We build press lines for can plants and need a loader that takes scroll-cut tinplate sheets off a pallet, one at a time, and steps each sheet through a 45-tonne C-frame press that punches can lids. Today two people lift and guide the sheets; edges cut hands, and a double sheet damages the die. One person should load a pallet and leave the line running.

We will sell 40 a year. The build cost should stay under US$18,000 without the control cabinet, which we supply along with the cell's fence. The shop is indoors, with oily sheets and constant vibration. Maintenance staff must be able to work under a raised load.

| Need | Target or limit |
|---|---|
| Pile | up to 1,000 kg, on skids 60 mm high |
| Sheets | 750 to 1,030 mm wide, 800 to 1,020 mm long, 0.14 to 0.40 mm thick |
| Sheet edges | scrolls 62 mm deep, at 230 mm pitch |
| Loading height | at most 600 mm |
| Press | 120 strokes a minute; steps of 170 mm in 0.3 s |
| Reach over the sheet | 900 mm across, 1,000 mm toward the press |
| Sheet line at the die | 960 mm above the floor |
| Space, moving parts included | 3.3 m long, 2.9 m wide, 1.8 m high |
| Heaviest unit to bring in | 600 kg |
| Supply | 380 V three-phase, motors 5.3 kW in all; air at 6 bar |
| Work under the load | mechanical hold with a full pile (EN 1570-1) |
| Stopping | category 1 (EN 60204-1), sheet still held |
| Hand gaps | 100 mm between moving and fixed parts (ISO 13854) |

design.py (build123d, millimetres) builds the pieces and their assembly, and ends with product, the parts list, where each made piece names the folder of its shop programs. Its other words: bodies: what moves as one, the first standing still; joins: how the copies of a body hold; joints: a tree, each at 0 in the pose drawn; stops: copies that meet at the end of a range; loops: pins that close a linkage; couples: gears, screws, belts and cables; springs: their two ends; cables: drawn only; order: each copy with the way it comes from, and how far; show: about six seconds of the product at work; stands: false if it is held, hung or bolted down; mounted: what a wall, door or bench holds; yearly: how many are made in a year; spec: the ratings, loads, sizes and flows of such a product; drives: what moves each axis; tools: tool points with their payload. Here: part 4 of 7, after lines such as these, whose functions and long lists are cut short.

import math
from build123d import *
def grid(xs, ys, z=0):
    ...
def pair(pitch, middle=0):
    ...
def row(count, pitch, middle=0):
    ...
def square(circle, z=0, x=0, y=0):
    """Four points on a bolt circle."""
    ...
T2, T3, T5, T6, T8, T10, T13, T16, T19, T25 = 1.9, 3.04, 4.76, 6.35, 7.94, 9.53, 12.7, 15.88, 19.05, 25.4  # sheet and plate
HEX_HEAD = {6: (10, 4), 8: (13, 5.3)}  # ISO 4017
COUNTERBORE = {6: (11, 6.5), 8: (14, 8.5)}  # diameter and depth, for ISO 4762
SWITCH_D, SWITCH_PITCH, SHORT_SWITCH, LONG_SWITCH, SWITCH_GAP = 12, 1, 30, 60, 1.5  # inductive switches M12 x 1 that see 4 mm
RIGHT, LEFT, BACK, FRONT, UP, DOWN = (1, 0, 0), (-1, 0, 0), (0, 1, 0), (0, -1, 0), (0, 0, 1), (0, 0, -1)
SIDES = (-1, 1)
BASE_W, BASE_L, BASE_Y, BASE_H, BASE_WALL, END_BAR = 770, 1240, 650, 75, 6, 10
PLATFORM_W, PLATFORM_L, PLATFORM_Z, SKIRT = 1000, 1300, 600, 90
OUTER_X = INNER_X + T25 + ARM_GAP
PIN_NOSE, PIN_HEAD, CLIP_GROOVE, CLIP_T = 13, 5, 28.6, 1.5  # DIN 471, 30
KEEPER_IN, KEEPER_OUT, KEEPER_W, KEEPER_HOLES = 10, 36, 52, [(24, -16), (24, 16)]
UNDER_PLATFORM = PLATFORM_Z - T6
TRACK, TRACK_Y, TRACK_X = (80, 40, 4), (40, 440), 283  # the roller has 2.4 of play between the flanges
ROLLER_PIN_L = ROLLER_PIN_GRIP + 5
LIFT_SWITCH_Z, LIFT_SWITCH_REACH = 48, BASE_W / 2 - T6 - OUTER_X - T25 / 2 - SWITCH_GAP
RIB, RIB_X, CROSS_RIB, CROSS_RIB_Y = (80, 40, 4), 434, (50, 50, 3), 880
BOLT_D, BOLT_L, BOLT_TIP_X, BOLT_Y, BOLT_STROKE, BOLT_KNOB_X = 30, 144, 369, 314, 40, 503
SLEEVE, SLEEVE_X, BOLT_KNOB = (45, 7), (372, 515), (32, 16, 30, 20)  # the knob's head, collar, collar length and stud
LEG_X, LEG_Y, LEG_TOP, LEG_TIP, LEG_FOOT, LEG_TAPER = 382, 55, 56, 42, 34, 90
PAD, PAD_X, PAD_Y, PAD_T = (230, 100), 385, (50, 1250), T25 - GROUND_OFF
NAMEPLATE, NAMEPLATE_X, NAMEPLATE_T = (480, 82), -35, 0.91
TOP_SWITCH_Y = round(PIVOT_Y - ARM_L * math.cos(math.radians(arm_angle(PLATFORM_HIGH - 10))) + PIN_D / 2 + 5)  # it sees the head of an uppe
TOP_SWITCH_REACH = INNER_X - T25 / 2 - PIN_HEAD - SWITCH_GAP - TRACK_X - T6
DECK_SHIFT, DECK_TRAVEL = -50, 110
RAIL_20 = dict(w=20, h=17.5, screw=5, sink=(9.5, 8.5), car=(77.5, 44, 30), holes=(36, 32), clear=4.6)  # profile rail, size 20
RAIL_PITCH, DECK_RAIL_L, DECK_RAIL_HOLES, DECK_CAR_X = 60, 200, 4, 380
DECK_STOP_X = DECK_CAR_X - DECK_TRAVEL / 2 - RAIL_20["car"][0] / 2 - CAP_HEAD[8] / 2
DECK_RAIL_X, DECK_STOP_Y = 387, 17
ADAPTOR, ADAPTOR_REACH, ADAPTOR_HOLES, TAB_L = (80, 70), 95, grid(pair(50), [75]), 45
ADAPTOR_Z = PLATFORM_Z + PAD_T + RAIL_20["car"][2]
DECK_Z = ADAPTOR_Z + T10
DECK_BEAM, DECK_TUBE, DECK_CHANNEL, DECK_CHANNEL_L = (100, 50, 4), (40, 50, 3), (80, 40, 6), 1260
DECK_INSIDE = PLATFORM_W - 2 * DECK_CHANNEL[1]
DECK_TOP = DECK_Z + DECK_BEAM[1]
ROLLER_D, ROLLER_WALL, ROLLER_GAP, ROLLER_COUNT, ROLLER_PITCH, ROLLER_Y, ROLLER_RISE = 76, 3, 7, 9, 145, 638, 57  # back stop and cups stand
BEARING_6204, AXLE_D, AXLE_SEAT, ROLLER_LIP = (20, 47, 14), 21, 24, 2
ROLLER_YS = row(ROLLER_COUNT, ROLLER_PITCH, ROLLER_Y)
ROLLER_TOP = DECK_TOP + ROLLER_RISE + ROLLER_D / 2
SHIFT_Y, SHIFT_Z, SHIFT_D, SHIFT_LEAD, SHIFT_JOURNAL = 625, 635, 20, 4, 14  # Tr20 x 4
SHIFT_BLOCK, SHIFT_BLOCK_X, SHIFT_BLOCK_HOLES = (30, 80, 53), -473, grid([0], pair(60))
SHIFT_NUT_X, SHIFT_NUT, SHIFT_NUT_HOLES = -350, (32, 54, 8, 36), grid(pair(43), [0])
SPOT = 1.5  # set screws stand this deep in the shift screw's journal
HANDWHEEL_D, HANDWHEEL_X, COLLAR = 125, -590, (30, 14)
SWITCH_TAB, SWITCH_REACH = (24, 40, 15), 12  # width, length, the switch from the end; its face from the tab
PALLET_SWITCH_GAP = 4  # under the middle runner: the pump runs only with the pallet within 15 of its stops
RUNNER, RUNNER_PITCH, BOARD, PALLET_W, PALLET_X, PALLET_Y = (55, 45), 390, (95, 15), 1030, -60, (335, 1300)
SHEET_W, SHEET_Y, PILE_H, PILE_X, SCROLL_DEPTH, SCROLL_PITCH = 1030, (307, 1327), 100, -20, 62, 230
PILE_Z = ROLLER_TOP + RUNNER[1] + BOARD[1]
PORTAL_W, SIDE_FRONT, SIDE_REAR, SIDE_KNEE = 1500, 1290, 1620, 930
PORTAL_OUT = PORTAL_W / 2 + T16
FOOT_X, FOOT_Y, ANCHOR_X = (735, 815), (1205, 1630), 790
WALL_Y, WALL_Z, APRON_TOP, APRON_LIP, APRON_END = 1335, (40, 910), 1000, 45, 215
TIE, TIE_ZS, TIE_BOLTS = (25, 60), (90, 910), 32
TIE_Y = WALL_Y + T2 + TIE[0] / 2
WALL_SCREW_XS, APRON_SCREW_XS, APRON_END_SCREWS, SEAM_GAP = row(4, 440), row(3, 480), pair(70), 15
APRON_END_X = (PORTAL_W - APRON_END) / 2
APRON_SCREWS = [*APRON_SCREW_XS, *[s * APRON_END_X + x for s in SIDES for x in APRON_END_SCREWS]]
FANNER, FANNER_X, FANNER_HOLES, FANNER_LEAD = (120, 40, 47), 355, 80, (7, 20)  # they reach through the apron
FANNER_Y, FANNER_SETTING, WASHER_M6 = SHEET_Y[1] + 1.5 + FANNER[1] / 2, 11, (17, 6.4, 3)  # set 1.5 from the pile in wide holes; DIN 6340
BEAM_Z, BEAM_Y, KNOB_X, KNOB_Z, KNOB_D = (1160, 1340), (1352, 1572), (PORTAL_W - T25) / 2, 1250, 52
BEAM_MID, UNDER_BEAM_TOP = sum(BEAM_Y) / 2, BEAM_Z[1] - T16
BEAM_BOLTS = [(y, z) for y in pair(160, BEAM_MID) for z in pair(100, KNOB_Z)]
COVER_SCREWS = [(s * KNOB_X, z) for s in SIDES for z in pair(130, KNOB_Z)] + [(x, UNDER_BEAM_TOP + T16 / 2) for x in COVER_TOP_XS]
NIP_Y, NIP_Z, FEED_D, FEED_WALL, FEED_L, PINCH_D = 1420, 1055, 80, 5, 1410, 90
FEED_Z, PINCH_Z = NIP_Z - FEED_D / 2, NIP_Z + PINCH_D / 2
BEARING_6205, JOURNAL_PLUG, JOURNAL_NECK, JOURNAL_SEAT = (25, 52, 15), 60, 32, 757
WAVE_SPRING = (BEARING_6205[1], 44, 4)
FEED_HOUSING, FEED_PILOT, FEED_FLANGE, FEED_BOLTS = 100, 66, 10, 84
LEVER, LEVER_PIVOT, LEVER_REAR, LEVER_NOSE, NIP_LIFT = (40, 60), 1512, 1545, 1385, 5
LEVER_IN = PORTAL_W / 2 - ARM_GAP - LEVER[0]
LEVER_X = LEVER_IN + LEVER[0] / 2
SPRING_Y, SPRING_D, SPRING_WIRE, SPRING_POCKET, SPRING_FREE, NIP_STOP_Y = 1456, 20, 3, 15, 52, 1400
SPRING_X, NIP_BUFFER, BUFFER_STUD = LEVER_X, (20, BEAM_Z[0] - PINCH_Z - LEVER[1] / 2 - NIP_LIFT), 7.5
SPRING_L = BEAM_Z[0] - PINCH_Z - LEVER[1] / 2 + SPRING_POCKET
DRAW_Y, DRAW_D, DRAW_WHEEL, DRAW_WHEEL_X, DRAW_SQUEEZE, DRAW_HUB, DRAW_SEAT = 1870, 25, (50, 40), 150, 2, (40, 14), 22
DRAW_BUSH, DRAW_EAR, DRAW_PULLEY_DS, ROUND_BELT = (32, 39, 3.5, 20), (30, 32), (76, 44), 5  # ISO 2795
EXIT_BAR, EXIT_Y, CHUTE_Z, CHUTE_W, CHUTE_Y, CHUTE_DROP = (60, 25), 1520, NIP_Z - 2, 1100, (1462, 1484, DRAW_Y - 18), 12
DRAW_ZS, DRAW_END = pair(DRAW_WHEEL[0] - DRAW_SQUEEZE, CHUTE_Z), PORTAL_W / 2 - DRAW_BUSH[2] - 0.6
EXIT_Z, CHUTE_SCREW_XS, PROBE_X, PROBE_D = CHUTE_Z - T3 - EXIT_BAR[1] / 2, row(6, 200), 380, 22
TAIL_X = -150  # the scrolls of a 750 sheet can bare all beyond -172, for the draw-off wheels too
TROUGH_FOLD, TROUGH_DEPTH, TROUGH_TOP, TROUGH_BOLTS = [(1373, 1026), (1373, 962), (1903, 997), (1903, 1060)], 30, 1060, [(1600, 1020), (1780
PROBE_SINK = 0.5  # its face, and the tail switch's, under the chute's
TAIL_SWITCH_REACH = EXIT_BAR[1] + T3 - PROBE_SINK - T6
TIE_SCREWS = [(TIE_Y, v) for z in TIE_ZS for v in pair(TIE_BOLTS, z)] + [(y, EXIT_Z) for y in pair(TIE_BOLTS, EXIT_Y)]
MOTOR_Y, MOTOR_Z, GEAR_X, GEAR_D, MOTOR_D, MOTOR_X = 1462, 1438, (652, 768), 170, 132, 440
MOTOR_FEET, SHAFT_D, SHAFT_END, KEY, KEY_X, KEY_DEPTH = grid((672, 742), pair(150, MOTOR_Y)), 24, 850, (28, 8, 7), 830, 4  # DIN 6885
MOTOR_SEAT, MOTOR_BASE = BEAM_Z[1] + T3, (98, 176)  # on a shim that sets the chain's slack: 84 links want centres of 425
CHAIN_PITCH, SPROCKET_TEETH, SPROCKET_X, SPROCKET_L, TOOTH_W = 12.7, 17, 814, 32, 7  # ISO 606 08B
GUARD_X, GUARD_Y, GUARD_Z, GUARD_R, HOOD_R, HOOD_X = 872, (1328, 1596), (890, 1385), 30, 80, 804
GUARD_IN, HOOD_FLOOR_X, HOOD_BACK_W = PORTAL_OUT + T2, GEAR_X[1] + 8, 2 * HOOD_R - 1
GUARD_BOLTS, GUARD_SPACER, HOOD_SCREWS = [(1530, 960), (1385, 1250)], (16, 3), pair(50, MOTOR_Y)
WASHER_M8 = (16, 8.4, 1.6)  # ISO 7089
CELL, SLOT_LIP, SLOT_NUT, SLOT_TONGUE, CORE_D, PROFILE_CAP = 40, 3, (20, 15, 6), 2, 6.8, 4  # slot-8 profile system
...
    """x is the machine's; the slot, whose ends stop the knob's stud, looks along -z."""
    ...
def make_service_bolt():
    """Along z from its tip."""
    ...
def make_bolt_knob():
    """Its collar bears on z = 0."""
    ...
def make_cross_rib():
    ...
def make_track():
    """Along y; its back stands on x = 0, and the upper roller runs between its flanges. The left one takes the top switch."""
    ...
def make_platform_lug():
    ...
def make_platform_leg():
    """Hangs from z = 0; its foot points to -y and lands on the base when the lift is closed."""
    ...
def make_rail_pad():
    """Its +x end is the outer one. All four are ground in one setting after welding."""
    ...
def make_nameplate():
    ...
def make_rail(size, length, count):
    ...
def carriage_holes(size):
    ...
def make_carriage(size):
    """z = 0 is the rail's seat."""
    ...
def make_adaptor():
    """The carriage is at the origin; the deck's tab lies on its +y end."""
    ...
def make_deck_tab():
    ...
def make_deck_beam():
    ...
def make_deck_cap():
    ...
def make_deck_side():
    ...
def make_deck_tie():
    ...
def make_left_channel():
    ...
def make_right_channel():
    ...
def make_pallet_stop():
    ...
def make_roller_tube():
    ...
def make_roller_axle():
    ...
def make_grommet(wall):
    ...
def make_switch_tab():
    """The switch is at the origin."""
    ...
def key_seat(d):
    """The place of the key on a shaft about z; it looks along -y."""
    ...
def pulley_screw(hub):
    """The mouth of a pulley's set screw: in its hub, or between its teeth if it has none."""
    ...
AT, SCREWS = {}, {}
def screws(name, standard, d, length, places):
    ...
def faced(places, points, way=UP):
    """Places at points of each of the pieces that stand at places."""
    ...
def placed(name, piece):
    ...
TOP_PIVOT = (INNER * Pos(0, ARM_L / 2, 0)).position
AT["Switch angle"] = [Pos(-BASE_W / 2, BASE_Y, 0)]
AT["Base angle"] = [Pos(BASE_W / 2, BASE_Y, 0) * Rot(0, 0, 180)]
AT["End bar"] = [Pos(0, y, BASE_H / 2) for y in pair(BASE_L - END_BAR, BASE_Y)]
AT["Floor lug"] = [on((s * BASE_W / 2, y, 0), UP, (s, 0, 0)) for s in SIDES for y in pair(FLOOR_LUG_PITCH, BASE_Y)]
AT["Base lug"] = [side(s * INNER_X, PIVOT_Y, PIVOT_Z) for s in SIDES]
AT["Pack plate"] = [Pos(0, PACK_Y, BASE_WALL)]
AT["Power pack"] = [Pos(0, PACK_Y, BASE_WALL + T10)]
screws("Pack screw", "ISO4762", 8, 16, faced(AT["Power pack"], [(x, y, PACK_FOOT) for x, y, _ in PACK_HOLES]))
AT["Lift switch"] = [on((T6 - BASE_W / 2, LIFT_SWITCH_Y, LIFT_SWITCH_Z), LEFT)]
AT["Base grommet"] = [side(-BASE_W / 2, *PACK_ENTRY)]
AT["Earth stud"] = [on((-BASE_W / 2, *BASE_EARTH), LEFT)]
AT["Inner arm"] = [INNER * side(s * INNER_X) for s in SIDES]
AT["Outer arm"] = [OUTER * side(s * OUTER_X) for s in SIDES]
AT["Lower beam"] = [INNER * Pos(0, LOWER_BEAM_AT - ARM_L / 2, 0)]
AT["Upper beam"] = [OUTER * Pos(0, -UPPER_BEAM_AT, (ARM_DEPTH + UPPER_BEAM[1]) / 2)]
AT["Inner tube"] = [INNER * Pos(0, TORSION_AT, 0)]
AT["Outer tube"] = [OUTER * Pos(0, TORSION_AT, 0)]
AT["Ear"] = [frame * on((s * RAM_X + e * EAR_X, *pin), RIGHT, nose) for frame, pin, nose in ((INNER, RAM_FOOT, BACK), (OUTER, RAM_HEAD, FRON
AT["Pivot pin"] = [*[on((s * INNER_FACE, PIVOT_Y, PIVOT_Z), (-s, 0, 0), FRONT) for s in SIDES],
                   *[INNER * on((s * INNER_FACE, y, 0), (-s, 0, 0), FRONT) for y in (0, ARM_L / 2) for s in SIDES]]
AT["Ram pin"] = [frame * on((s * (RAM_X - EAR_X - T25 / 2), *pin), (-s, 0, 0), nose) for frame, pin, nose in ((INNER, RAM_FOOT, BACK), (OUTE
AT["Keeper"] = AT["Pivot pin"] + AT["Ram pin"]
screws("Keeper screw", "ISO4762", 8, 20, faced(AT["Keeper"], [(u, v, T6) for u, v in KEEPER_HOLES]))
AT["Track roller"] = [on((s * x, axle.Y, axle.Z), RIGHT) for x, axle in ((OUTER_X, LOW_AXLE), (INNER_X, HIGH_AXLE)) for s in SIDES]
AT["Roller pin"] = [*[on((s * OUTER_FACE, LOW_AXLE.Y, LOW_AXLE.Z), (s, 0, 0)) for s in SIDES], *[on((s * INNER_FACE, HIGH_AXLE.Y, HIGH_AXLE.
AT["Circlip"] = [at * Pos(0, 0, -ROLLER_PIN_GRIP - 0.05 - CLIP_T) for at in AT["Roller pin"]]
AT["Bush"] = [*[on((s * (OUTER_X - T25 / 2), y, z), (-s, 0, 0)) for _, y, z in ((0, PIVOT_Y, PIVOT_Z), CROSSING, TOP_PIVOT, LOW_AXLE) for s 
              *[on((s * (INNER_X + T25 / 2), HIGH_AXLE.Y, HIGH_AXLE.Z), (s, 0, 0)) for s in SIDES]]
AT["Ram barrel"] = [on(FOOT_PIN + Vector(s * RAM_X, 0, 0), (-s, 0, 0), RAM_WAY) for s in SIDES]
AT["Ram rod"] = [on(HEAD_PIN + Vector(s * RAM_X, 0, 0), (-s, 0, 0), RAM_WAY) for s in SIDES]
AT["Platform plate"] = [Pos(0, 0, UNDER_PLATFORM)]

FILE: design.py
AT["End skirt"] = [across(y, 0, UNDER_PLATFORM) for y in (T5, PLATFORM_L)]
AT["Side skirt"] = [side(s * (PLATFORM_W - T5) / 2, PLATFORM_L / 2, UNDER_PLATFORM) for s in SIDES]
AT["Platform rib"] = [Pos(s * RIB_X, PLATFORM_L / 2, UNDER_PLATFORM - RIB[0] / 2) for s in SIDES]
AT["Cross rib"] = [Pos(0, CROSS_RIB_Y, UNDER_PLATFORM - CROSS_RIB[1] / 2)]
AT["Track"] = [on((s * TRACK_X, sum(TRACK_Y) / 2, UNDER_PLATFORM - TRACK[0] / 2), (0, 0, s), (s, 0, 0)) for s in SIDES]
AT["Top switch"] = [on((-TRACK_X - T6, TOP_SWITCH_Y, UNDER_PLATFORM - TRACK[0] / 2), RIGHT)]
AT["Bolt sleeve"] = [on((0, BOLT_Y, UNDER_PLATFORM - RIB[0] / 2), UP, (s, 0, 0)) for s in SIDES]
AT["Service bolt"] = [at * on((BOLT_TIP_X, 0, 0), RIGHT, BACK) for at in AT["Bolt sleeve"]]
AT["Bolt knob"] = faced(AT["Bolt sleeve"], [(BOLT_KNOB_X, 0, -SLEEVE[0] / 2)], DOWN)
AT["Platform lug"] = [side(s * OUTER_X, TOP_PIVOT.Y, TOP_PIVOT.Z) for s in SIDES]
AT["Platform leg"] = [Pos(s * LEG_X, y, UNDER_PLATFORM) * Rot(0, 0, turn) for y, turn in ((LEG_Y, 0), (PLATFORM_L - LEG_Y, 180)) for s in SIDES]
AT["Rail pad"] = [on((s * PAD_X, y, PLATFORM_Z), UP, (s, 0, 0)) for y in PAD_Y for s in SIDES]
AT["Nameplate"] = [across(0, NAMEPLATE_X, UNDER_PLATFORM - SKIRT / 2)]

# ---------------------------------------------------------------- deck and load
DECK = Pos(DECK_SHIFT, 0, 0)
AT["Deck rail"] = [Pos(s * DECK_RAIL_X, y, PLATFORM_Z + PAD_T) for y in PAD_Y for s in SIDES]
screws("Deck rail screw", "ISO4762", 5, 16, faced(AT["Deck rail"], grid(row(DECK_RAIL_HOLES, RAIL_PITCH), [0], RAIL_20["h"] - RAIL_20["sink"][1])))
screws("Deck stop", "ISO4762", 8, 12, [Pos(s * DECK_STOP_X, y + s * DECK_STOP_Y, PLATFORM_Z + PAD_T) for y in PAD_Y for s in SIDES])
AT["Deck carriage"] = [DECK * Pos(s * DECK_CAR_X, y, PLATFORM_Z + PAD_T) for y in PAD_Y for s in SIDES]
AT["Adaptor"] = [DECK * Pos(s * DECK_CAR_X, y, ADAPTOR_Z) * Rot(0, 0, turn) for y, turn in zip(PAD_Y, (0, 180)) for s in SIDES]
screws("Adaptor screw", "ISO10642", 5, 16, faced(AT["Adaptor"], [(x, y, T10) for x, y, _ in carriage_holes(RAIL_20)]))
AT["Deck tab"] = [at * Pos(0, 0, T10) for at in AT["Adaptor"]]
screws("Deck screw", "ISO4762", 8, 20, faced(AT["Deck tab"], [(x, y, T10) for x, y, _ in ADAPTOR_HOLES]))
AT["Deck beam"] = [DECK * Pos(0, y, DECK_Z + DECK_BEAM[1] / 2) for y in PAD_Y]
AT["Deck cap"] = [at * side(s * (PLATFORM_W - T3) / 2) for at in AT["Deck beam"] for s in SIDES]
AT["Deck side"] = [DECK * Pos(s * (PLATFORM_W - DECK_TUBE[0]) / 2, PLATFORM_L / 2, DECK_Z + DECK_TUBE[1] / 2) for s in SIDES]
AT["Deck tie"] = [DECK * Pos(0, SHIFT_Y, DECK_Z + DECK_TUBE[1] / 2)]
AT["Left channel"], AT["Right channel"] = ([DECK * Pos(s * DECK_INSIDE / 2, PLATFORM_L / 2, DECK_TOP + DECK_CHANNEL[0] / 2)] for s in SIDES)
AT["Pallet stop"] = [across(PLATFORM_L + T19, x, DECK_TOP - 40) for x in row(3, RUNNER_PITCH, PALLET_X)]
AT["Pallet tab"] = AT["Pallet switch"] = [on((PALLET_X, PLATFORM_L - SWITCH_TAB[2], ROLLER_TOP - PALLET_SWITCH_GAP - SWITCH_REACH), DOWN, LEFT)]
AT["Roller tube"] = AT["Roller axle"] = [DECK * Pos(0, y, DECK_TOP + ROLLER_RISE) for y in ROLLER_YS]
AT["Roller end"] = AT["Roller spacer"] = [at * on((s * (DECK_INSIDE / 2 - ROLLER_GAP), 0, 0), (s, 0, 0)) for at in AT["Roller tube"] for s in SIDES]
AT["Roller inner ring"] = AT["Roller outer ring"] = [at * Pos(0, 0, -BEARING_6204[2]) for at in AT["Roller end"]]
screws("Axle screw", "ISO4762", 10, 25, [at * on((s * (DECK_INSIDE / 2 + DECK_CHANNEL[2]), 0, 0), (s, 0, 0)) for at in AT["Roller tube"] for s in SIDES])
AT["Shift block"] = [Pos(SHIFT_BLOCK_X, SHIFT_Y, PLATFORM_Z)]
screws("Shift block screw", "ISO4762", 6, 60, faced(AT["Shift block"], [(x, y, SHIFT_BLOCK[2]) for x, y, _ in SHIFT_BLOCK_HOLES]))
AT["Shift spindle"] = [side(SHIFT_BLOCK_X + SHIFT_BLOCK[0] / 2, SHIFT_Y, SHIFT_Z)]
AT["Nut bracket"] = [DECK * side(SHIFT_NUT_X, SHIFT_Y, SHIFT_Z)]
AT["Shift nut"] = [AT["Nut bracket"][0] * Pos(0, 0, T13)]
screws("Shift nut screw", "ISO4762", 5, 20, faced(AT["Shift nut"], [(x, y, SHIFT_NUT[2]) for x, y, _ in SHIFT_NUT_HOLES]))
AT["Shift collar"] = [on((SHIFT_BLOCK_X - SHIFT_BLOCK[0] / 2 - 0.1, SHIFT_Y, SHIFT_Z), LEFT, FRONT)]
AT["Handwheel"] = [on((HANDWHEEL_X + 16, SHIFT_Y, SHIFT_Z), LEFT, FRONT)]
screws("Shift set screw", "ISO4026", 6, 10, faced(AT["Shift collar"] + AT["Handwheel"], [(SHIFT_JOURNAL / 2 - SPOT + 10, 0, COLLAR[1] / 2)], RIGHT))
AT["Pallet"] = [Pos(PALLET_X, 0, ROLLER_TOP)]
AT["Pile"] = [Pos(PILE_X, 0, PILE_Z)]

# ---------------------------------------------------------------- portal
def ends(points, x=PORTAL_OUT):
    """Places on the outer faces of both sides, from (y, z)."""
    return [on((s * x, y, z), (s, 0, 0)) for s in SIDES for y, z in points]


AT["Left side"], AT["Right side"] = ([side(s * (PORTAL_W + T16) / 2)] for s in SIDES)
AT["Portal foot"] = [on((0, sum(FOOT_Y) / 2, 0), UP, (s, 0, 0)) for s in SIDES]
AT["Low tie"], AT["High tie"] = ([Pos(0, TIE_Y, z)] for z in TIE_ZS)
AT["Exit bar"] = [Pos(0, EXIT_Y, EXIT_Z)]
screws("Tie screw", "ISO10642", 10, 35, ends(TIE_SCREWS))
AT["Wall"] = [across(WALL_Y + T2)]
AT["Apron"] = [Pos(0, WALL_Y, WALL_Z[1])]
AT["Apron end"] = [Pos(s * APRON_END_X, WALL_Y, WALL_Z[1]) for s in SIDES]
screws("Wall screw", "ISO7380", 6, 12, [on((x, WALL_Y, z), FRONT) for xs,
                                        z in ((WALL_SCREW_XS, TIE_ZS[0]), (WALL_SCREW_XS, TIE_ZS[1] - SEAM_GAP), (APRON_SCREWS, TIE_ZS[1] + SEAM_GAP)) for x in xs])
AT["Fanner"] = [Pos(s * FANNER_X, FANNER_Y, TIE_ZS[1] + TIE[1] / 2) for s in SIDES]
AT["Fanner washer"] = faced(AT["Fanner"], grid(pair(FANNER_HOLES), [0], -TIE[1]), DOWN)
screws("Fanner screw", "ISO4762", 6, 80, faced(AT["Fanner washer"], [(0, 0, WASHER_M6[2])]))
AT["Chute"] = [Pos(0, EXIT_Y, CHUTE_Z - T3)]
screws("Chute screw", "ISO10642", 4, 10, faced(AT["Chute"], grid(CHUTE_SCREW_XS, [0], T3)))
AT["Probe"] = [Pos(PROBE_X, EXIT_Y, CHUTE_Z - PROBE_SINK)]
AT["Tail switch"] = [on((TAIL_X, EXIT_Y, CHUTE_Z - PROBE_SINK - TAIL_SWITCH_REACH), DOWN)]
AT["Beam top"], AT["Beam floor"], AT["Beam back"] = [Pos(0, 0, UNDER_BEAM_TOP)], [Pos(0, 0, BEAM_Z[0])], [across(BEAM_Y[1])]
AT["Beam end"] = [side(s * (PORTAL_W - T25) / 2) for s in SIDES]
screws("Beam screw", "ISO4762", 10, 35, ends(BEAM_BOLTS))
AT["Beam cover"] = [across(BEAM_Y[0])]
AT["Knob"] = [across(BEAM_Y[0] - T2, s * KNOB_X, KNOB_Z) for s in SIDES]
screws("Cover screw", "ISO7380", 5, 10, [across(BEAM_Y[0] - T2, x, z) for x, z in COVER_SCREWS])
AT["Grommet"], AT["Back grommet"] = [Pos(LOOM_X, BEAM_MID, UNDER_BEAM_TOP), side(-PORTAL_OUT, *SIDE_HOLE_AT)], [across(BEAM_Y[1], LOOM_X, KNOB_Z)]

FEED, PINCH, MOTOR = Pos(0, NIP_Y, FEED_Z), Pos(0, NIP_Y, PINCH_Z), Pos(0, MOTOR_Y, MOTOR_Z)
AT["Feed tube"] = [FEED]
AT["Idle journal"], AT["Drive journal"] = [FEED * Pos(-FEED_L / 2, 0, 0) * Rot(0, 0, 180)], [FEED * Pos(FEED_L / 2, 0, 0)]
AT["Feed inner ring"] = AT["Feed outer ring"] = [on((s * (JOURNAL_SEAT - room), NIP_Y, FEED_Z), (s, 0, 0)) for s, room in zip(SIDES, (WAVE_SPRING[2], 0))]
AT["Wave spring"] = [AT["Feed outer ring"][0] * Pos(0, 0, BEARING_6205[2])]
AT["Feed housing"] = ends([(NIP_Y, FEED_Z)])
screws("Feed housing screw", "ISO4762", 8, 25, faced(AT["Feed housing"], square(FEED_BOLTS, FEED_FLANGE)))
AT["Pinch tube"] = AT["Pinch cover"] = AT["Pinch axle"] = [PINCH]
AT["Pinch end"] = AT["Pinch spacer"] = ends([(NIP_Y, PINCH_Z)], LEVER_IN - ROLLER_GAP)
AT["Pinch inner ring"] = AT["Pinch outer ring"] = [at * Pos(0, 0, -BEARING_6204[2]) for at in AT["Pinch end"]]
AT["Left lever"], AT["Right lever"] = ([Pos(s * LEVER_X, LEVER_PIVOT, PINCH_Z)] for s in SIDES)
screws("Pinch screw", "ISO4762", 10, 40, ends([(NIP_Y, PINCH_Z)], LEVER_IN + LEVER[0] - 18))
AT["Bush"] = AT["Bush"] + ends([(LEVER_PIVOT, PINCH_Z)], LEVER_IN + LEVER[0])
LEVER_PINS = [on((s * PORTAL_OUT, LEVER_PIVOT, PINCH_Z), (s, 0, 0), BACK) for s in SIDES]
AT["Pivot pin"], AT["Keeper"] = AT["Pivot pin"] + LEVER_PINS, AT["Keeper"] + LEVER_PINS
AT["Keeper screw"] = faced(AT["Keeper"], [(u, v, T6) for u, v in KEEPER_HOLES])
AT["Nipple"] = faced(AT["Keeper"], [(0, 0, PIN_NOSE)]) + faced(AT["Roller pin"], [(0, 0, -ROLLER_PIN_L)], DOWN)
AT["Nip spring"] = [Pos(s * SPRING_X, SPRING_Y, BEAM_Z[0] - SPRING_L) for s in SIDES]
screws("Spring peg", "ISO4762", 8, 8, [on((s * SPRING_X, SPRING_Y, BEAM_Z[0]), DOWN) for s in SIDES])
AT["Nip stop"] = [on((s * SPRING_X, NIP_STOP_Y, BEAM_Z[0]), DOWN) for s in SIDES]
AT["Draw shaft"] = [Pos(0, DRAW_Y, z) for z in DRAW_ZS]
AT["Draw bush"] = [on((s * PORTAL_W / 2, DRAW_Y, z), (-s, 0, 0)) for s in SIDES for z in DRAW_ZS]
AT["Draw wheel"] = [on((s * (DRAW_WHEEL_X - DRAW_WHEEL[1] / 2 - DRAW_HUB[1]), DRAW_Y, z), (s, 0, 0), BACK) for z in DRAW_ZS for s in SIDES]
AT["Draw tyre"] = [at * Pos(0, 0, DRAW_HUB[1]) for at in AT["Draw wheel"]]
AT["Trough face"] = AT["Trough band"] = [side(TROUGH_DEPTH - PORTAL_W / 2)]
AT["Trough roof"], AT["Trough post"] = [Pos(-PORTAL_W / 2, 0, TROUGH_TOP + 1)], [side(-PORTAL_W / 2, y, z) for y, z in TROUGH_BOLTS]
screws("Trough screw", "ISO7380", 5, 10, faced(AT["Trough post"], [(0, 0, TROUGH_DEPTH + T2)]))
AT["Draw collar"] = [on((s * (DRAW_END - DRAW_HUB[1]), DRAW_Y, DRAW_ZS[k]), (s, 0, 0), BACK) for k, s in ((0, 1), (1, -1), (1, 1))]
AT["Feed pulley"], AT["Draw pulley"] = ([on((DRAW_HUB[1] + ROUND_BELT + 5 - DRAW_END, y, z), LEFT, BACK)] for y, z in ((NIP_Y, FEED_Z), (DRAW_Y, DRAW_ZS[0])))
AT["Draw belt"] = [on((ROUND_BELT / 2 + 2.5 - DRAW_END, NIP_Y, FEED_Z), RIGHT, (0, DRAW_Y - NIP_Y, DRAW_ZS[0] - FEED_Z))]
screws("Draw screw", "ISO4026", 6, 8, [at for name, d in (("Draw wheel", DRAW_D), ("Draw collar", DRAW_D), ("Draw pulley", DRAW_D), ("Feed pulley", JOURNAL_NECK))
                                       for at in faced(AT[name], [(d / 2 + 8, 0, DRAW_HUB[1] / 2)], RIGHT)])
AT["Motor shim"], AT["Gear motor"], AT["Motor shaft"] = [Pos(0, 0, BEAM_Z[1])], [MOTOR], [MOTOR]
screws("Motor screw", "ISO4762", 8, 30, [Pos(x, y, MOTOR_SEAT + 14) for x, y, _ in MOTOR_FEET])
AT["Key"] = [axis * Pos(KEY_X, 0, SHAFT_D / 2 - KEY_DEPTH) for axis in (MOTOR, FEED)]
AT["Sprocket"] = [axis * Pos(SPROCKET_X, 0, 0) for axis in (MOTOR, FEED)]
screws("Sprocket screw", "ISO4026", 6, 12, faced(AT["Sprocket"], [(9, 0.01 - SHAFT_D / 2 - 12, 0)], FRONT))
AT["Chain"] = [on((SPROCKET_X + SPROCKET_L - 4 - TOOTH_W / 2, NIP_Y, FEED_Z), RIGHT, (0, MOTOR_Y - NIP_Y, MOTOR_Z - FEED_Z))]
AT["Guard face"], AT["Guard back"], AT["Guard band"], AT["Guard hood"], AT["Hood back"] = ([side(x)] for x in (GUARD_X - T2, PORTAL_OUT, GUARD_IN, HOOD_X, HOOD_X - T2))
AT["Guard shelf"] = [Pos(0, y, GUARD_Z[1] - T2) for y in (GUARD_Y[0], MOTOR_Y + HOOD_R)]
AT["Hood floor"] = [Pos(0, 0, GUARD_Z[1] - T2)]
AT["Guard spacer"] = [Pos((GUARD_IN + GUARD_X - T2) / 2, y, z) for y, z in GUARD_BOLTS]
screws("Guard screw", "ISO4762", 8, 120, [side(GUARD_X, y, z) for y, z in GUARD_BOLTS])
screws("Hood screw", "ISO7380", 5, 10, [side(HOOD_X, y, MOTOR_Z) for y in HOOD_SCREWS])

# ---------------------------------------------------------------- boom, back stop and pick-up
AT["Side arm"] = AT["Side arm cap"] = [on((s * (PORTAL_W - SIDE_ARM) / 2, SIDE_ARM_Y, SIDE_ARM_Z), BACK, LEFT) for s in SIDES]
screws("Side arm screw", "ISO4762", 8, 25, ends([(y, SIDE_ARM_Z) for y in SIDE_ARM_BOLTS]))
AT["Light eye"] = [Pos(s * (PORTAL_W - SIDE_ARM) / 2, EYE_Y - 26, SIDE_ARM_Z + SIDE_ARM / 2) for s in SIDES]
screws("Eye screw", "ISO4762", 8, 16, faced(AT["Light eye"], [(0, 0, 5)]))
AT["Boom"] = [on((s * BOOM_X, BOOM_Y[0], BOOM_TOP - CELL / 2), BACK, LEFT) for s in SIDES]
AT["Boom washer"] = [Pos(p) for p in grid(pair(2 * BOOM_X), BOOM_BOLTS, BOOM_TOP)]
screws("Boom screw", "ISO4762", 8, 55, faced(AT["Boom washer"], [(0, 0, WASHER_M8[2])]))
AT["Head rail"] = AT["Head cap"] = [on((s * HEAD_X, HEAD_Y[0], BOOM_TOP + CELL), BACK, UP) for s in SIDES]
AT["Head tie"] = [on((CELL / 2 - HEAD_X, y, BOOM_TOP + CELL), RIGHT, UP) for y in HEAD_TIE_YS]
screws("Head tie screw", "ISO7380", 8, 60, ends([(y, z) for y in HEAD_TIE_YS for z in pair(CELL, BOOM_TOP + CELL)], HEAD_X + CELL / 2))
screws("Head screw", "ISO4762", 8, 90, [Pos(p) for p in grid(pair(2 * HEAD_X), HEAD_BOLTS, BOOM_TOP + 2 * CELL)])
AT["Blade holder"] = [Pos(HOLDER_X, HEAD_TIE_YS[0], HOLDER_Z)]
screws("Holder screw", "ISO4762", 8, 25, faced(AT["Blade holder"], grid(pair(HOLDER_BOLTS), [0], COUNTERBORE[8][1]), DOWN))
screws("Holder front screw", "ISO4017", 8, 12, faced(AT["Blade holder"], [HOLDER_FRONT], FRONT))
AT["Blade"] = [Pos(BLADE_X, BLADE_Y, HOLDER_Z)]
screws("Blade screw", "ISO4762", 6, 20, [on((BLADE_X + x, y, HOLDER_Z - T8), DOWN) for x, y, _ in BLADE_SCREWS])
AT["Blade pad"] = [across(BLADE_Y, BLADE_X, BLADE_PAD_Z)]
screws("Pad screw", "ISO7380", 5, 12, faced(AT["Blade pad"], [(0, 0, T5)]))
AT["Bridge"] = [Pos(0, 0, BOOM_TOP)]
screws("Bridge screw", "ISO4762", 8, 20, [Pos(x, y, BRIDGE_TOP) for x, y, _ in BRIDGE_BOLTS])
AT["Slot nut"] = [*[on((s * PORTAL_W / 2, y, SIDE_ARM_Z), (s, 0, 0), BACK) for s in SIDES for y in SIDE_ARM_BOLTS], *[at * Rot(0, 0, 90) for at in AT["Light eye"]],
                  *[on((x, y, BOOM_TOP), UP, BACK) for x, y, _ in grid(pair(2 * HEAD_X), HEAD_BOLTS) + BRIDGE_BOLTS],
                  *[on((x, HEAD_TIE_YS[0], BOOM_TOP), DOWN, RIGHT) for x in pair(HOLDER_BOLTS, HOLDER_X)]]
AT["Pusher body"] = AT["Pusher slide"] = [Pos(0, PUSHER_Y, BRIDGE_TOP)]
screws("Pusher screw", "ISO4762", 6, 55, faced(AT["Pusher body"], [(x, y, PUSHER["h"]) for x, y, _ in PUSHER["feet"]]))
AT["Bar post"] = [Pos(x, BAR_Y, BAR_Z) for x, _, _ in PUSHER["front"][::2]]
screws("Post screw", "ISO4762", 6, 50, [on((x, BAR_Y + BAR_BLOCK[1] / 2, BRIDGE_TOP + z), BACK) for x, z, _ in PUSHER["front"]])
AT["Cross bar"] = [Pos(0, BAR_Y, BAR_Z)]
AT["Cup block"] = [Pos(x, BAR_Y, BAR_Z) for x in pair(CUP_PITCH)]
screws("Pinch bolt", "ISO4762", 6, 30, [at * on((x, 7 - BAR_BLOCK[1] / 2, PINCH_BOLT_Z), FRONT) for name, xs in (("Bar post", [0]), ("Cup block", pair(28))) for at in AT[name]
                                        for x in xs])
AT["Hanger"] = [Pos(x, BAR_Y + BAR_BLOCK[1] / 2 + HANGER[2], HANGER_Z[0]) for x in pair(CUP_PITCH)]
screws("Hanger screw", "ISO4762", 6, 16, faced(AT["Cup block"], [(x, BAR_BLOCK[1] / 2 + HANGER[2], z) for x, z, _ in HANGER_BOLTS], BACK))
AT["Hanger foot"] = [Pos(x, BAR_Y, HANGER_Z[0]) for x in pair(CUP_PITCH)]
AT["Cup cylinder"] = AT["Cup rod"] = [Pos(x, BAR_Y, CUP_SEAT) for x in pair(CUP_PITCH)]
AT["Nose nut"] = [at * Pos(0, 0, -NOSE_NUT[1]) for at in AT["Hanger foot"]]
AT["Cup stem"] = [Pos(x, BAR_Y, CUP_Z + CUP_H) for x in pair(CUP_PITCH)]
AT["Rod nut"] = [at * Pos(0, 0, CUP_STEM[1]) for at in AT["Cup stem"]]
AT["Cup"] = [Pos(x, BAR_Y, CUP_Z) for x in pair(CUP_PITCH)]
AT["Fitting"] = faced(AT["Cup stem"], [(0, -CUP_STEM[0] / 2, 17)], FRONT)
AT["Ejector"] = [Pos(x, EJECTOR_Y, BRIDGE_TOP) for x in EJECTOR_XS]
screws("Ejector screw", "ISO4762", 4, 12, faced(AT["Ejector"], grid([0], pair(EJECTOR[1] - 12), 5)))
AT["Filter"] = [at * Pos(0, 0, EJECTOR[2]) for at in AT["Ejector"]]
AT["Cup regulator"] = [Pos(x, EJECTOR_Y, BRIDGE_TOP) for x in REGULATOR_XS]
screws("Regulator screw", "ISO4762", 4, 12, faced(AT["Cup regulator"], grid([0], pair(REGULATOR[1] - 12), 5)))
AT["Pile switch"] = [Pos(*PILE_SWITCH_AT, BRIDGE_TOP - T6)]
AT["Valve stand"] = [Pos(0, 0, BRIDGE_TOP)]
screws("Stand screw", "ISO4762", 6, 12, [Pos(x, y, BRIDGE_TOP + T5) for x, y, _ in STAND_BOLTS])
AT["Manifold"] = [across(STAND_Y[0], sum(STAND_X) / 2, MANIFOLD_Z)]
screws("Manifold screw", "ISO4762", 4, 16, [across(STAND_Y[0] - 12, x, MANIFOLD_Z) for x in MANIFOLD_BOLTS])

# ---------------------------------------------------------------- electrics and air
AT["Standoff"] = faced([across(BEAM_Y[1] - T5, *BOARD_AT)], BOARD_HOLES)
AT["Junction board"] = [across(BEAM_Y[1] - T5 - STANDOFF_H, *BOARD_AT)]
screws("Board screw", "ISO4762", 3, 6, faced(AT["Junction board"], [(x, y, BOARD_SIZE[2]) for x, y, _ in BOARD_HOLES]))
AT["Detector"] = [across(BEAM_Y[1] - T5, *DETECTOR_AT)]
screws("Detector screw", "ISO4762", 4, 8, faced(AT["Detector"], grid(DETECTOR_HOLES, [0], 4)))
AT["Earth stud"] = AT["Earth stud"] + [on((-PORTAL_OUT, *EARTH_AT), LEFT), on((-KNOB_X, BEAM_Y[1], KNOB_Z), BACK)]
AT["Terminal box"], AT["Stop button"], AT["Air unit"] = ([on((-PORTAL_OUT, *at), LEFT, FRONT)] for at in (BOX_AT, STOP_AT, AIR_AT))
screws("Terminal box screw", "ISO4762", 6, 16, faced(AT["Terminal box"], [(x, y, 4) for x, y, _ in BOX_HOLES]))
AT["Inlet"] = [AT["Terminal box"][0] * on((TERMINAL_BOX[0] / 2, 0, TERMINAL_BOX[2] / 2), RIGHT, DOWN)]
screws("Inlet screw", "ISO4762", 4, 16, faced(AT["Inlet"], [(x, y, 5) for x, y, _ in INLET_HOLES]))
screws("Box screw", "ISO4762", 5, 16, faced(AT["Stop button"], grid(STOP_HOLES, [0], 4)) + faced(AT["Air unit"], grid(AIR_HOLES, [0], 4)))

# ---------------------------------------------------------------- table frame
TABLE_YS = pair(TABLE_SPAN, TABLE_Y)
AT["Top rail"] = [Pos(0, y, TABLE_TOP - TOP_RAIL[1] / 2) for y in TABLE_YS]
AT["Top rail cap"] = [at * side(s * (TABLE_L - T5) / 2) for at in AT["Top rail"] for s in SIDES]
AT["Low rail"] = [Pos(0, y, LOW_RAIL_Z) for y in TABLE_YS]
AT["Table leg"] = [Pos(x, y, (UNDER_RAIL + LEG_BOTTOM) / 2) for y in TABLE_YS for x in pair(2 * LEG_AT)]
AT["Table post"] = [Pos(x, y, (UNDER_RAIL + LOW_RAIL_Z + LOW_RAIL[1] / 2) / 2) for y in TABLE_YS for x in pair(2 * POST_X)]
AT["Table tie"] = [Pos(s * x, TABLE_Y, z) for x, z in ((LEG_AT - T5, UNDER_RAIL + TABLE_LEG[1] / 2), (LEG_AT, LOW_RAIL_Z)) for s in SIDES]
AT["Drive tie"] = [Pos(s * BRACKET_X, TABLE_Y, UNDER_RAIL + DRIVE_TIE[1] / 2) for s in SIDES]
AT["Cable tray"] = [Pos(0, TRAY_Y, UNDER_RAIL - TRAY[1])]
AT["Button plate"] = [on((s * (TABLE_L / 2 - T5), BUTTON_Y, UNDER_RAIL + TABLE_LEG[1] / 2), (s, 0, 0), (0, s, 0)) for s in SIDES]

AT["Stop button"] = AT["Stop button"] + [at * Pos(0, 0, T13) for at in AT["Button plate"]]
AT["Box screw"] = AT["Box screw"] + faced(AT["Button plate"], grid(STOP_HOLES, [0], T13 + 4))
AT["Leg plate"] = [Pos(at.position.X, at.position.Y, LEG_BOTTOM - T19) for at in AT["Table leg"]]
AT["Foot pad"] = [on((s * LEG_AT, y, 0), UP, (s, 0, 0)) for y in TABLE_YS for s in SIDES]
AT["Level foot"] = [at * Pos(0, 0, FOOT_PAD[1]) for at in AT["Foot pad"]]
AT["Foot nut"] = [at * Pos(0, 0, -FOOT_NUT[1]) for at in AT["Leg plate"]]
screws("Foot screw", "ISO4762", 8, 20, faced(AT["Level foot"], [(x, y, FOOT_DISC) for x, y, _ in FOOT_BOLTS]))
AT["Cross seat"] = [Pos(0, y, TABLE_TOP) for y in TABLE_YS]
AT["Bracket pad"], AT["Bracket base"] = ([Pos(s * BRACKET_X, TABLE_Y, z) for s in SIDES] for z in (BRACKET_Z - PAD_T, BRACKET_Z))
screws("Bracket screw", "ISO4762", 10, 40, faced(AT["Bracket base"], [(x, y, BRACKET_T) for x, y, _ in BRACKET_BOLTS]))
AT["Bracket dowel"] = faced(AT["Bracket base"], [(x, y, -BRACKET_DOWEL[1] / 2) for x, y, _ in BRACKET_DOWELS])
AT["Upright"] = [side(s * (UPRIGHT_X - T19 / 2), TABLE_Y, CROSS_SEAT) for s in SIDES]
AT["Servo upright"] = [side(UPRIGHT_X + BRACKET[0] + T16 / 2, TABLE_Y, CROSS_SEAT)]
TAB_ROOT, TAB_OFF = SWITCH_TAB[1] - SWITCH_TAB[2], SWITCH_GAP + SWITCH_REACH
AT["Switch tab"] = [*[on((x, TABLE_YS[1] + RAIL_25["car"][1] / 2 + TAB_OFF, TABLE_TOP + TAB_ROOT), BACK, LEFT) for x in CROSS_SWITCH_XS],
                    *[on((SADDLE_INSIDE - TAB_ROOT, y, CARRIAGE_Z - STRIKER[2] - TAB_OFF), DOWN, FRONT) for y in FEED_SWITCH_YS]]
AT["Slide switch"] = AT["Switch tab"]
AT["Cross rail"] = [Pos(0, y, CROSS_SEAT) for y in TABLE_YS]
AT["Feed rail"] = [Pos(s * FEED_RAIL_X, SADDLE_MID, FEED_SEAT) * Rot(0, 0, s * 90) for s in SIDES]
screws("Rail screw", "ISO4762", 6, 20, [at for name, count in (("Cross rail", CROSS_RAIL_HOLES), ("Feed rail", FEED_RAIL_HOLES))
                                       for at in faced(AT[name], grid(row(count, RAIL_PITCH), [0], RAIL_25["h"] - RAIL_25["sink"][1]))])
AT["Cross carriage"] = [Pos(s * CROSS_CAR_X, y, CROSS_SEAT) for y in TABLE_YS for s in SIDES]
AT["Feed carriage"] = [Pos(s * FEED_RAIL_X, y, FEED_SEAT) * Rot(0, 0, 90) for s in SIDES for y in FEED_CAR_YS]
screws("Carriage screw", "ISO4762", 6, 20, faced(AT["Cross carriage"], [(x, y, z + SADDLE_T) for x, y, z in carriage_holes(RAIL_25)]))
screws("Plate screw", "ISO4762", 6, 16, faced(AT["Feed carriage"], [(x, y, z + T16 - COUNTERBORE[6][1]) for x, y, z in carriage_holes(RAIL_25)]))

# ---------------------------------------------------------------- ball screw drives: cross slide first, then feed slide
DRIVEN_ENDS = [on((UPRIGHT_X, TABLE_Y, CROSS_SEAT), RIGHT, BACK), on((0, SADDLE_Y[0] - T19, FEED_SEAT), FRONT, RIGHT)]
FAR_ENDS = [on((-UPRIGHT_X, TABLE_Y, CROSS_SEAT), LEFT, FRONT), on((0, SADDLE_Y[1] + T19, FEED_SEAT), BACK, LEFT)]
AT["Cross screw"], AT["Feed screw"] = ([at] for at in DRIVEN_ENDS)
AT["Screw housing"] = [at for both in zip(DRIVEN_ENDS, FAR_ENDS) for at in both]
AT["Screw cap"] = [at * Pos(0, 0, THRUST_FACE) for at in AT["Screw housing"]]
screws("Housing screw", "ISO4762", 6, 30, faced(AT["Screw cap"], square(SCREW_BOLTS, T6)))
AT["Thrust inner ring"] = AT["Thrust outer ring"] = [at * Pos(0, 0, THRUST_SEAT + k * BEARING_7204[2]) for at in AT["Screw housing"] for k in range(2)]
AT["Lock nut"] = [at * Pos(0, 0, THRUST_FACE) for at in AT["Screw housing"]]
AT["Nut housing"] = [side(0, TABLE_Y, CROSS_SEAT), across(FEED_NUT_Y, 0, FEED_SEAT)]
AT["Cross nut"], AT["Feed nut"] = ([at * Pos(0, 0, NUT_HOUSING[2] / 2)] for at in AT["Nut housing"])
screws("Ball nut screw", "ISO4762", 6, 25, faced(AT["Cross nut"] + AT["Feed nut"], square(BALL_NUT_BOLTS, BALL_NUT[2])))
screws("Nut housing screw", "ISO4762", 8, 25, [at * on((x, NUT_HOUSING[1] / 2 + t, z), BACK) for at, t in zip(AT["Nut housing"], (SADDLE_T, T16 - COUNTERBORE[8][1]))
                                               for x, z, _ in NUT_HOUSING_HOLES])
AT["Screw key"] = [at * key_seat(SPINDLE_TIP) for at in DRIVEN_ENDS]
AT["Servo case"] = AT["Servo rotor"] = [on((UPRIGHT_X + BRACKET[0] + T16, TABLE_Y, CROSS_SEAT), LEFT, FRONT), DRIVEN_ENDS[1] * Pos(0, -BELT_CENTRES, 0)]
AT["Motor plate"] = [DRIVEN_ENDS[1]]
AT["Motor plate washer"] = faced(AT["Motor plate"], [(x, z, T13) for x, z, _ in MOTOR_PLATE_BOLTS])
screws("Motor plate screw", "ISO4762", 8, 25, faced(AT["Motor plate washer"], [(0, 0, WASHER_M8[2])]))
screws("Jack screw", "ISO4017", 6, 16, faced(AT["Motor plate"], grid(JACK_XS, [SERVO[0] / 2 + HEX_HEAD[6][1] - BELT_CENTRES], -T19 / 2), FRONT))
AT["Servo key"] = [at * key_seat(SERVO_SHAFT[0]) for at in AT["Servo rotor"]]
screws("Servo screw", "ISO4762", 8, 25, faced(AT["Servo case"], square(SERVO_BOLTS, -SERVO_FLANGE), DOWN))
AT["Coupling"] = [DRIVEN_ENDS[0] * Pos(0, 0, 23)]
AT["Screw pulley"], AT["Servo pulley"] = ([DRIVEN_ENDS[1] * Pos(0, y, BELT_AT)] for y in (0, -BELT_CENTRES))
AT["Belt"] = [DRIVEN_ENDS[1] * Pos(0, 0, BELT_AT) * Rot(0, 0, -90)]
screws("Hub screw", "ISO4026", 6, 12, [AT["Coupling"][0] * on((0, d / 2 + 11.99, z), BACK) for d, z in ((SPINDLE_TIP, 12), (SERVO_SHAFT[0], COUPLING[1] - 12))]
       + [AT[name][0] * on((d / 2 + 11.99, 0, pulley_screw(hub)[2]), RIGHT) for name, d, hub in zip(("Screw pulley", "Servo pulley"), HUB_KEYS, PULLEY_HUBS)])
AT["Coupling guard"], AT["Belt guard"] = AT["Servo upright"], [Pos(DRIVEN_ENDS[1].position) * Rot(0, 0, 180)]
AT["Belt guard end"] = [AT["Belt guard"][0] * Pos(0, 0, BELT_GUARD_Z[0])]
AT["Belt roof"] = [AT["Belt guard"][0] * Pos(0, 0, STRIP_Z - FEED_SEAT)]
screws("Roof screw", "ISO7380", 5, 10, faced(AT["Belt roof"], [(x, y, T2) for x, y, _ in ROOF_SCREWS]))
screws("Table guard screw", "ISO7380", 5, 10, [*[AT["Coupling guard"][0] * on((s * (UPRIGHT_W / 2 + T2), 0, 0), (s, 0, 0)) for s in SIDES],
                                               *faced(AT["Belt guard"], [(x, T2, z) for x, z, _ in BELT_GUARD_SCREWS], BACK)])
AT["Earth stud"] = AT["Earth stud"] + [AT["Upright"][0] * on((*TABLE_EARTH, -T19 / 2), DOWN), Pos(*SADDLE_EARTH, SHELF_TOP)]
AT["Cross buffer"] = [on((s * (UPRIGHT_X - T19), TABLE_Y + BUFFER_AT[0], CROSS_SEAT + BUFFER_AT[1]), (-s, 0, 0)) for s in SIDES]
AT["Feed buffer"] = [on((FEED_BUFFER_AT[0], y, FEED_SEAT + FEED_BUFFER_AT[1]), way) for y, way in zip(SADDLE_Y, (BACK, FRONT))]

# ---------------------------------------------------------------- saddle, squaring and clamps
AT["Saddle plate"] = [Pos(0, y, SADDLE_Z) for y in TABLE_YS]
AT["Nut plate"], AT["Shelf"], AT["Chain plate"] = [Pos(0, TABLE_Y, SADDLE_Z)], [Pos(0, SHELF_Y, SHELF_Z)], [Pos(0, TRAY_Y, SHELF_Z)]
AT["Saddle beam"] = [Pos(s * FEED_RAIL_X, SADDLE_MID, SHELF_TOP + SADDLE_BEAM[1] / 2) for s in SIDES]
AT["Feed seat"] = [at * Pos(0, 0, -SEAT_T) for at in AT["Feed rail"]]
AT["Saddle front"], AT["Saddle rear"] = ([across(y, 0, FEED_SEAT)] for y in SADDLE_END_YS)
screws("Saddle end screw", "ISO4762", 8, 65, [Pos(x, y, STRIP_Z - END_SCREW_SINK) for y in SADDLE_END_YS for x in pair(2 * END_SCREW_X)])
AT["Feed tray"] = [on((s * FEED_TRAY_X, y, SHELF_TOP), UP, BACK) for s, y in zip(SIDES, FEED_TRAY_YS)]
AT["Cross chain end"] = [on((CROSS_CHAIN_X, TRAY_Y, z), way, LEFT) for z, way in ((UNDER_RAIL - TRAY[1] + TRAY[2], UP), (SHELF_Z, DOWN))]
AT["Feed chain end"] = [on((-FEED_TRAY_X, y, z), way, BACK) for y, z, way in ((FEED_CHAIN_FOOT, SHELF_TOP + FEED_TRAY[2], UP), (FEED_CHAIN_Y, CARRIAGE_Z, DOWN))]
for name, size in (("Cross chain", CROSS_CHAIN), ("Feed chain", FEED_CHAIN)):
    screws(f"{name} screw", "ISO10642", size["screw"], 12, faced(AT[f"{name} end"], grid(pair(size["pitch"]), [0], size["floor"])))
AT["Outrigger"] = [Pos(0, y, SHELF_Z) for y in OUTRIGGER_YS]

AT["Strip post"] = faced(AT["Outrigger"], grid([FENCE_X, *OUTER_STRIP_XS], [0], T13))
screws("Strip post screw", "ISO4762", 8, 25, faced(AT["Strip post"], [(0, 0, -T13)], DOWN))
AT["Inner strip"] = [Pos(x, 0, STRIP_Z) for x in INNER_STRIP_XS]
AT["Outer strip"], AT["Fence"] = ([Pos(x, 0, OUTER_STRIP_Z) for x in xs] for xs in (OUTER_STRIP_XS, [FENCE_X]))
screws("Inner strip screw", "ISO10642", 5, 40, [Pos(p) for p in grid(INNER_STRIP_XS, SADDLE_END_YS, SHEET_Z)])
screws("Strip screw", "ISO10642", 5, 30, [Pos(p) for p in grid(OUTER_STRIP_XS, OUTRIGGER_YS, SHEET_Z)])
screws("Fence screw", "ISO10642", 5, 50, [Pos(p) for p in grid([FENCE_X], OUTRIGGER_YS, OUTER_STRIP_Z + FENCE_H)])
AT["Jaw switch"] = [on((x + s * INNER_STRIP[0] / 2, JAW_SWITCH_Y, STRIP_Z + JAW_SWITCH_SCREWS[0][1]), UP, (s, 0, 0)) for s, x in zip(SIDES, INNER_STRIP_XS)]
screws("Jaw switch screw", "ISO4762", 3, 16, faced(AT["Jaw switch"], [(JAW_SWITCH[0], y - JAW_SWITCH_Y, 0) for y, _ in JAW_SWITCH_SCREWS], RIGHT))
AT["Manifold"] = AT["Manifold"] + [on((SHELF_VALVES_X, SHELF_Y, SHELF_Z), DOWN, RIGHT)]
AT["Manifold screw"] = faced(AT["Manifold"], grid(pair(MANIFOLD_BOLTS[1] - MANIFOLD_BOLTS[0]), [0], 12))
AT["Ejector"] = AT["Ejector"] + [Pos(SHELF_EJECTOR_X, SHELF_Y, SHELF_TOP)]
AT["Ejector screw"], AT["Filter"] = faced(AT["Ejector"], grid([0], pair(EJECTOR[1] - 12), 5)), [at * Pos(0, 0, EJECTOR[2]) for at in AT["Ejector"]]
AT["Square stand"] = [Pos(SQUARE_X, SHELF_Y, SHELF_TOP)]
screws("Square stand screw", "ISO4762", 6, 25, faced(AT["Square stand"], [(SQUARE_STAND[0] / 2 + x, y, -T13) for x, y, _ in STAND_SCREWS], DOWN))
AT["Squarer body"] = AT["Squarer slide"] = [Pos(SQUARE_X, SHELF_Y, SQUARE_Z) * Rot(0, 0, 90)]
screws("Squarer screw", "ISO4762", 4, 40, faced(AT["Squarer body"], [(x, y, SQUARER["h"]) for x, y, _ in SQUARER["feet"]]))
SQUARER_FACE, PULLER_FACE = (size["gap"] + size["plate"] for size in (SQUARER, PULLER))
AT["Square pad"] = [on((SQUARE_X - SQUARER_FACE, SHELF_Y, SQUARE_Z + SQUARER["h"] / 2), LEFT, FRONT)]
screws("Square pad screw", "ISO10642", 4, 12, faced(AT["Square pad"], [(x, 0, T6) for x, _, _ in SQUARER["front"]]))
AT["Pull bridge"] = [Pos(0, 0, STRIP_Z)]
screws("Pull bridge screw", "ISO10642", 5, 16, faced(AT["Pull bridge"], grid(INNER_STRIP_XS, PULL_BRIDGE_YS, -T6), DOWN))
AT["Puller body"] = AT["Puller slide"] = [Pos(0, PULL_Y, STRIP_Z) * Rot(0, 0, 180)]
screws("Puller screw", "ISO4762", 4, 20, faced(AT["Puller body"], [(x, y, PULLER["h"] - PULLER["sink"][1]) for x, y, _ in PULLER["feet"]]))
AT["Pull post"] = [Pos(0, PULL_Y - PULLER_FACE - PULL_POST[1] / 2, STRIP_Z)]
screws("Pull post screw", "ISO4762", 4, 35, faced(AT["Pull post"], [(x, -PULL_POST[1] / 2, z) for x, z, _ in PULLER["front"]], FRONT))
AT["Pull cup"] = faced(AT["Pull post"], [(0, 0, PULL_TOP + PULL_CUP[1])], DOWN)
AT["Fitting"] = AT["Fitting"] + faced(AT["Pull post"], [(0, -PULL_POST[1] / 2, PULL_TOP - PULL_PORT)], FRONT)
AT["Carriage plate"] = [Pos(0, 0, CARRIAGE_Z)]
AT["Striker"] = [Pos(FEED_BUFFER_AT[0], y, CARRIAGE_Z) for y in STRIKER_YS]
screws("Striker screw", "ISO4762", 8, 25, faced(AT["Striker"], grid([0], STRIKER_BOLTS, T16 - COUNTERBORE[8][1])))
AT["Clamp body"] = AT["Jaw"] = [side(x, JAW_PIVOT, CLAMP_Z + JAW_RISE) for x in pair(2 * CLAMP_X)]
AT["Jaw pin"] = [at * Pos(0, 0, -12) for at in AT["Jaw"]]
AT["Grip pad"] = [Pos(x, JAW_PIVOT + GRIP_AT, CLAMP_Z + JAW_RISE + JAW_LINE) for x in pair(2 * CLAMP_X)]
screws("Grip screw", "ISO4762", 4, 12, faced(AT["Grip pad"], [(0, 0, GRIP_PAD[2] + JAW_TIP_T)]))
screws("Clamp screw", "ISO4762", 6, 25, [on((x, JAW_PIVOT + y, CARRIAGE_Z), DOWN) for x in pair(2 * CLAMP_X) for y in CLAMP_BOLTS])
AT["Clamp dowel"] = [Pos(x, JAW_PIVOT + sum(CLAMP_BOLTS) / 2, CLAMP_Z - CLAMP_DOWEL[1] / 2) for x in pair(2 * CLAMP_X)]
AT["Clamp cylinder"] = AT["Clamp rod"] = [Pos(x, JAW_PIVOT - JAW_TAIL, CARRIAGE_Z) for x in pair(2 * CLAMP_X)]
screws("Clamp cylinder screw", "ISO4762", 5, 55, faced(AT["Clamp cylinder"], grid(pair(CLAMP_FEET), pair(CLAMP_FEET), -CLAMP_CYLINDER[1]), DOWN))

if __name__ == "__main__":
    assembly = Compound(children=[
        *placed("Switch angle", make_switch_angle()),  # Switch angle
        *placed("Base angle", make_base_angle()),  # Base angle
        *placed("End bar", make_end_bar()),  # End bar
        *placed("Floor lug", make_floor_lug()),  # Floor lug
        *placed("Base lug", make_base_lug()),  # Base lug
        *placed("Pack plate", make_pack_plate()),  # Pack plate
        *placed("Power pack", make_power_pack()),  # Power pack
        *placed("Pack screw", make_screw("Pack screw")),  # Pack screw
        *placed("Lift switch", make_proximity_switch(LONG_SWITCH, LIFT_SWITCH_REACH)),  # Lift switch
        *placed("Base grommet", make_grommet(BASE_WALL)),  # Base grommet
        *placed("Earth stud", make_earth_stud()),  # Earth stud
        *placed("Inner arm", make_inner_arm()),  # Inner arm
        *placed("Outer arm", make_outer_arm()),  # Outer arm
        *placed("Lower beam", make_lower_beam()),  # Lower beam
        *placed("Upper beam", make_upper_beam()),  # Upper beam
        *placed("Inner tube", make_inner_tube()),  # Inner tube
        *placed("Outer tube", make_outer_tube()),  # Outer tube
        *placed("Ear", make_ear()),  # Ear
        *placed("Pivot pin", make_pivot_pin()),  # Pivot pin
        *placed("Ram pin", make_ram_pin()),  # Ram pin
        *placed("Keeper", make_keeper()),  # Keeper
        *placed("Keeper screw", make_screw("Keeper screw")),  # Keeper screw
        *placed("Track roller", make_track_roller()),  # Track roller
        *placed("Roller pin", make_roller_pin()),  # Roller pin
        *placed("Circlip", make_circlip()),  # Circlip
        *placed("Nipple", make_nipple()),  # Nipple
        *placed("Bush", make_bush()),  # Bush
        *placed("Ram barrel", make_ram_barrel()),  # Ram barrel
        *placed("Ram rod", make_ram_rod()),  # Ram rod
        *placed("Platform plate", make_platform_plate()),  # Platform plate
        *placed("End skirt", make_end_skirt()),  # End skirt
        *placed("Side skirt", make_side_skirt()),  # Side skirt
        *placed("Platform rib", make_platform_rib()),  # Platform rib
        *placed("Cross rib", make_cross_rib()),  # Cross rib
        *placed("Track", make_track()),  # Track
        *placed("Top switch", make_proximity_switch(SHORT_SWITCH, TOP_SWITCH_REACH)),  # Top switch
        *placed("Bolt sleeve", make_bolt_sleeve()),  # Bolt sleeve
        *placed("Service bolt", make_service_bolt()),  # Service bolt
        *placed("Bolt knob", make_bolt_knob()),  # Bolt knob
        *placed("Platform lug", make_platform_lug()),  # Platform lug
        *placed("Platform leg", make_platform_leg()),  # Platform leg
        *placed("Rail pad", make_rail_pad()),  # Rail pad
        *placed("Nameplate", make_nameplate()),  # Nameplate
        *placed("Deck rail", make_rail(RAIL_20, DECK_RAIL_L, DECK_RAIL_HOLES)),  # Deck rail
        *placed("Deck rail screw", make_screw("Deck rail screw")),  # Deck rail screw
        *placed("Deck stop", make_screw("Deck stop")),  # Deck stop
        *placed("Deck carriage", make_carriage(RAIL_20)),  # Deck carriage
        *placed("Adaptor", make_adaptor()),  # Adaptor
        *placed("Adaptor screw", make_screw("Adaptor screw")),  # Adaptor screw
        *placed("Deck tab", make_deck_tab()),  # Deck tab
        *placed("Deck screw", make_screw("Deck screw")),  # Deck screw
        *placed("Deck beam", make_deck_beam()),  # Deck beam
        *placed("Deck cap", make_deck_cap()),  # Deck cap
        *placed("Deck side", make_deck_side()),  # Deck side
        *placed("Deck tie", make_deck_tie()),  # Deck tie
        *placed("Left channel", make_left_channel()),  # Left channel
        *placed("Right channel", make_right_channel()),  # Right channel
        *placed("Pallet stop", make_pallet_stop()),  # Pallet stop
        *placed("Pallet tab", make_switch_tab()),  # Pallet tab
        *placed("Pallet switch", make_proximity_switch(LONG_SWITCH, SWITCH_REACH)),  # Pallet switch
        *placed("Roller tube", make_roller_tube()),  # Roller tube
        *placed("Roller axle", make_roller_axle()),  # Roller axle
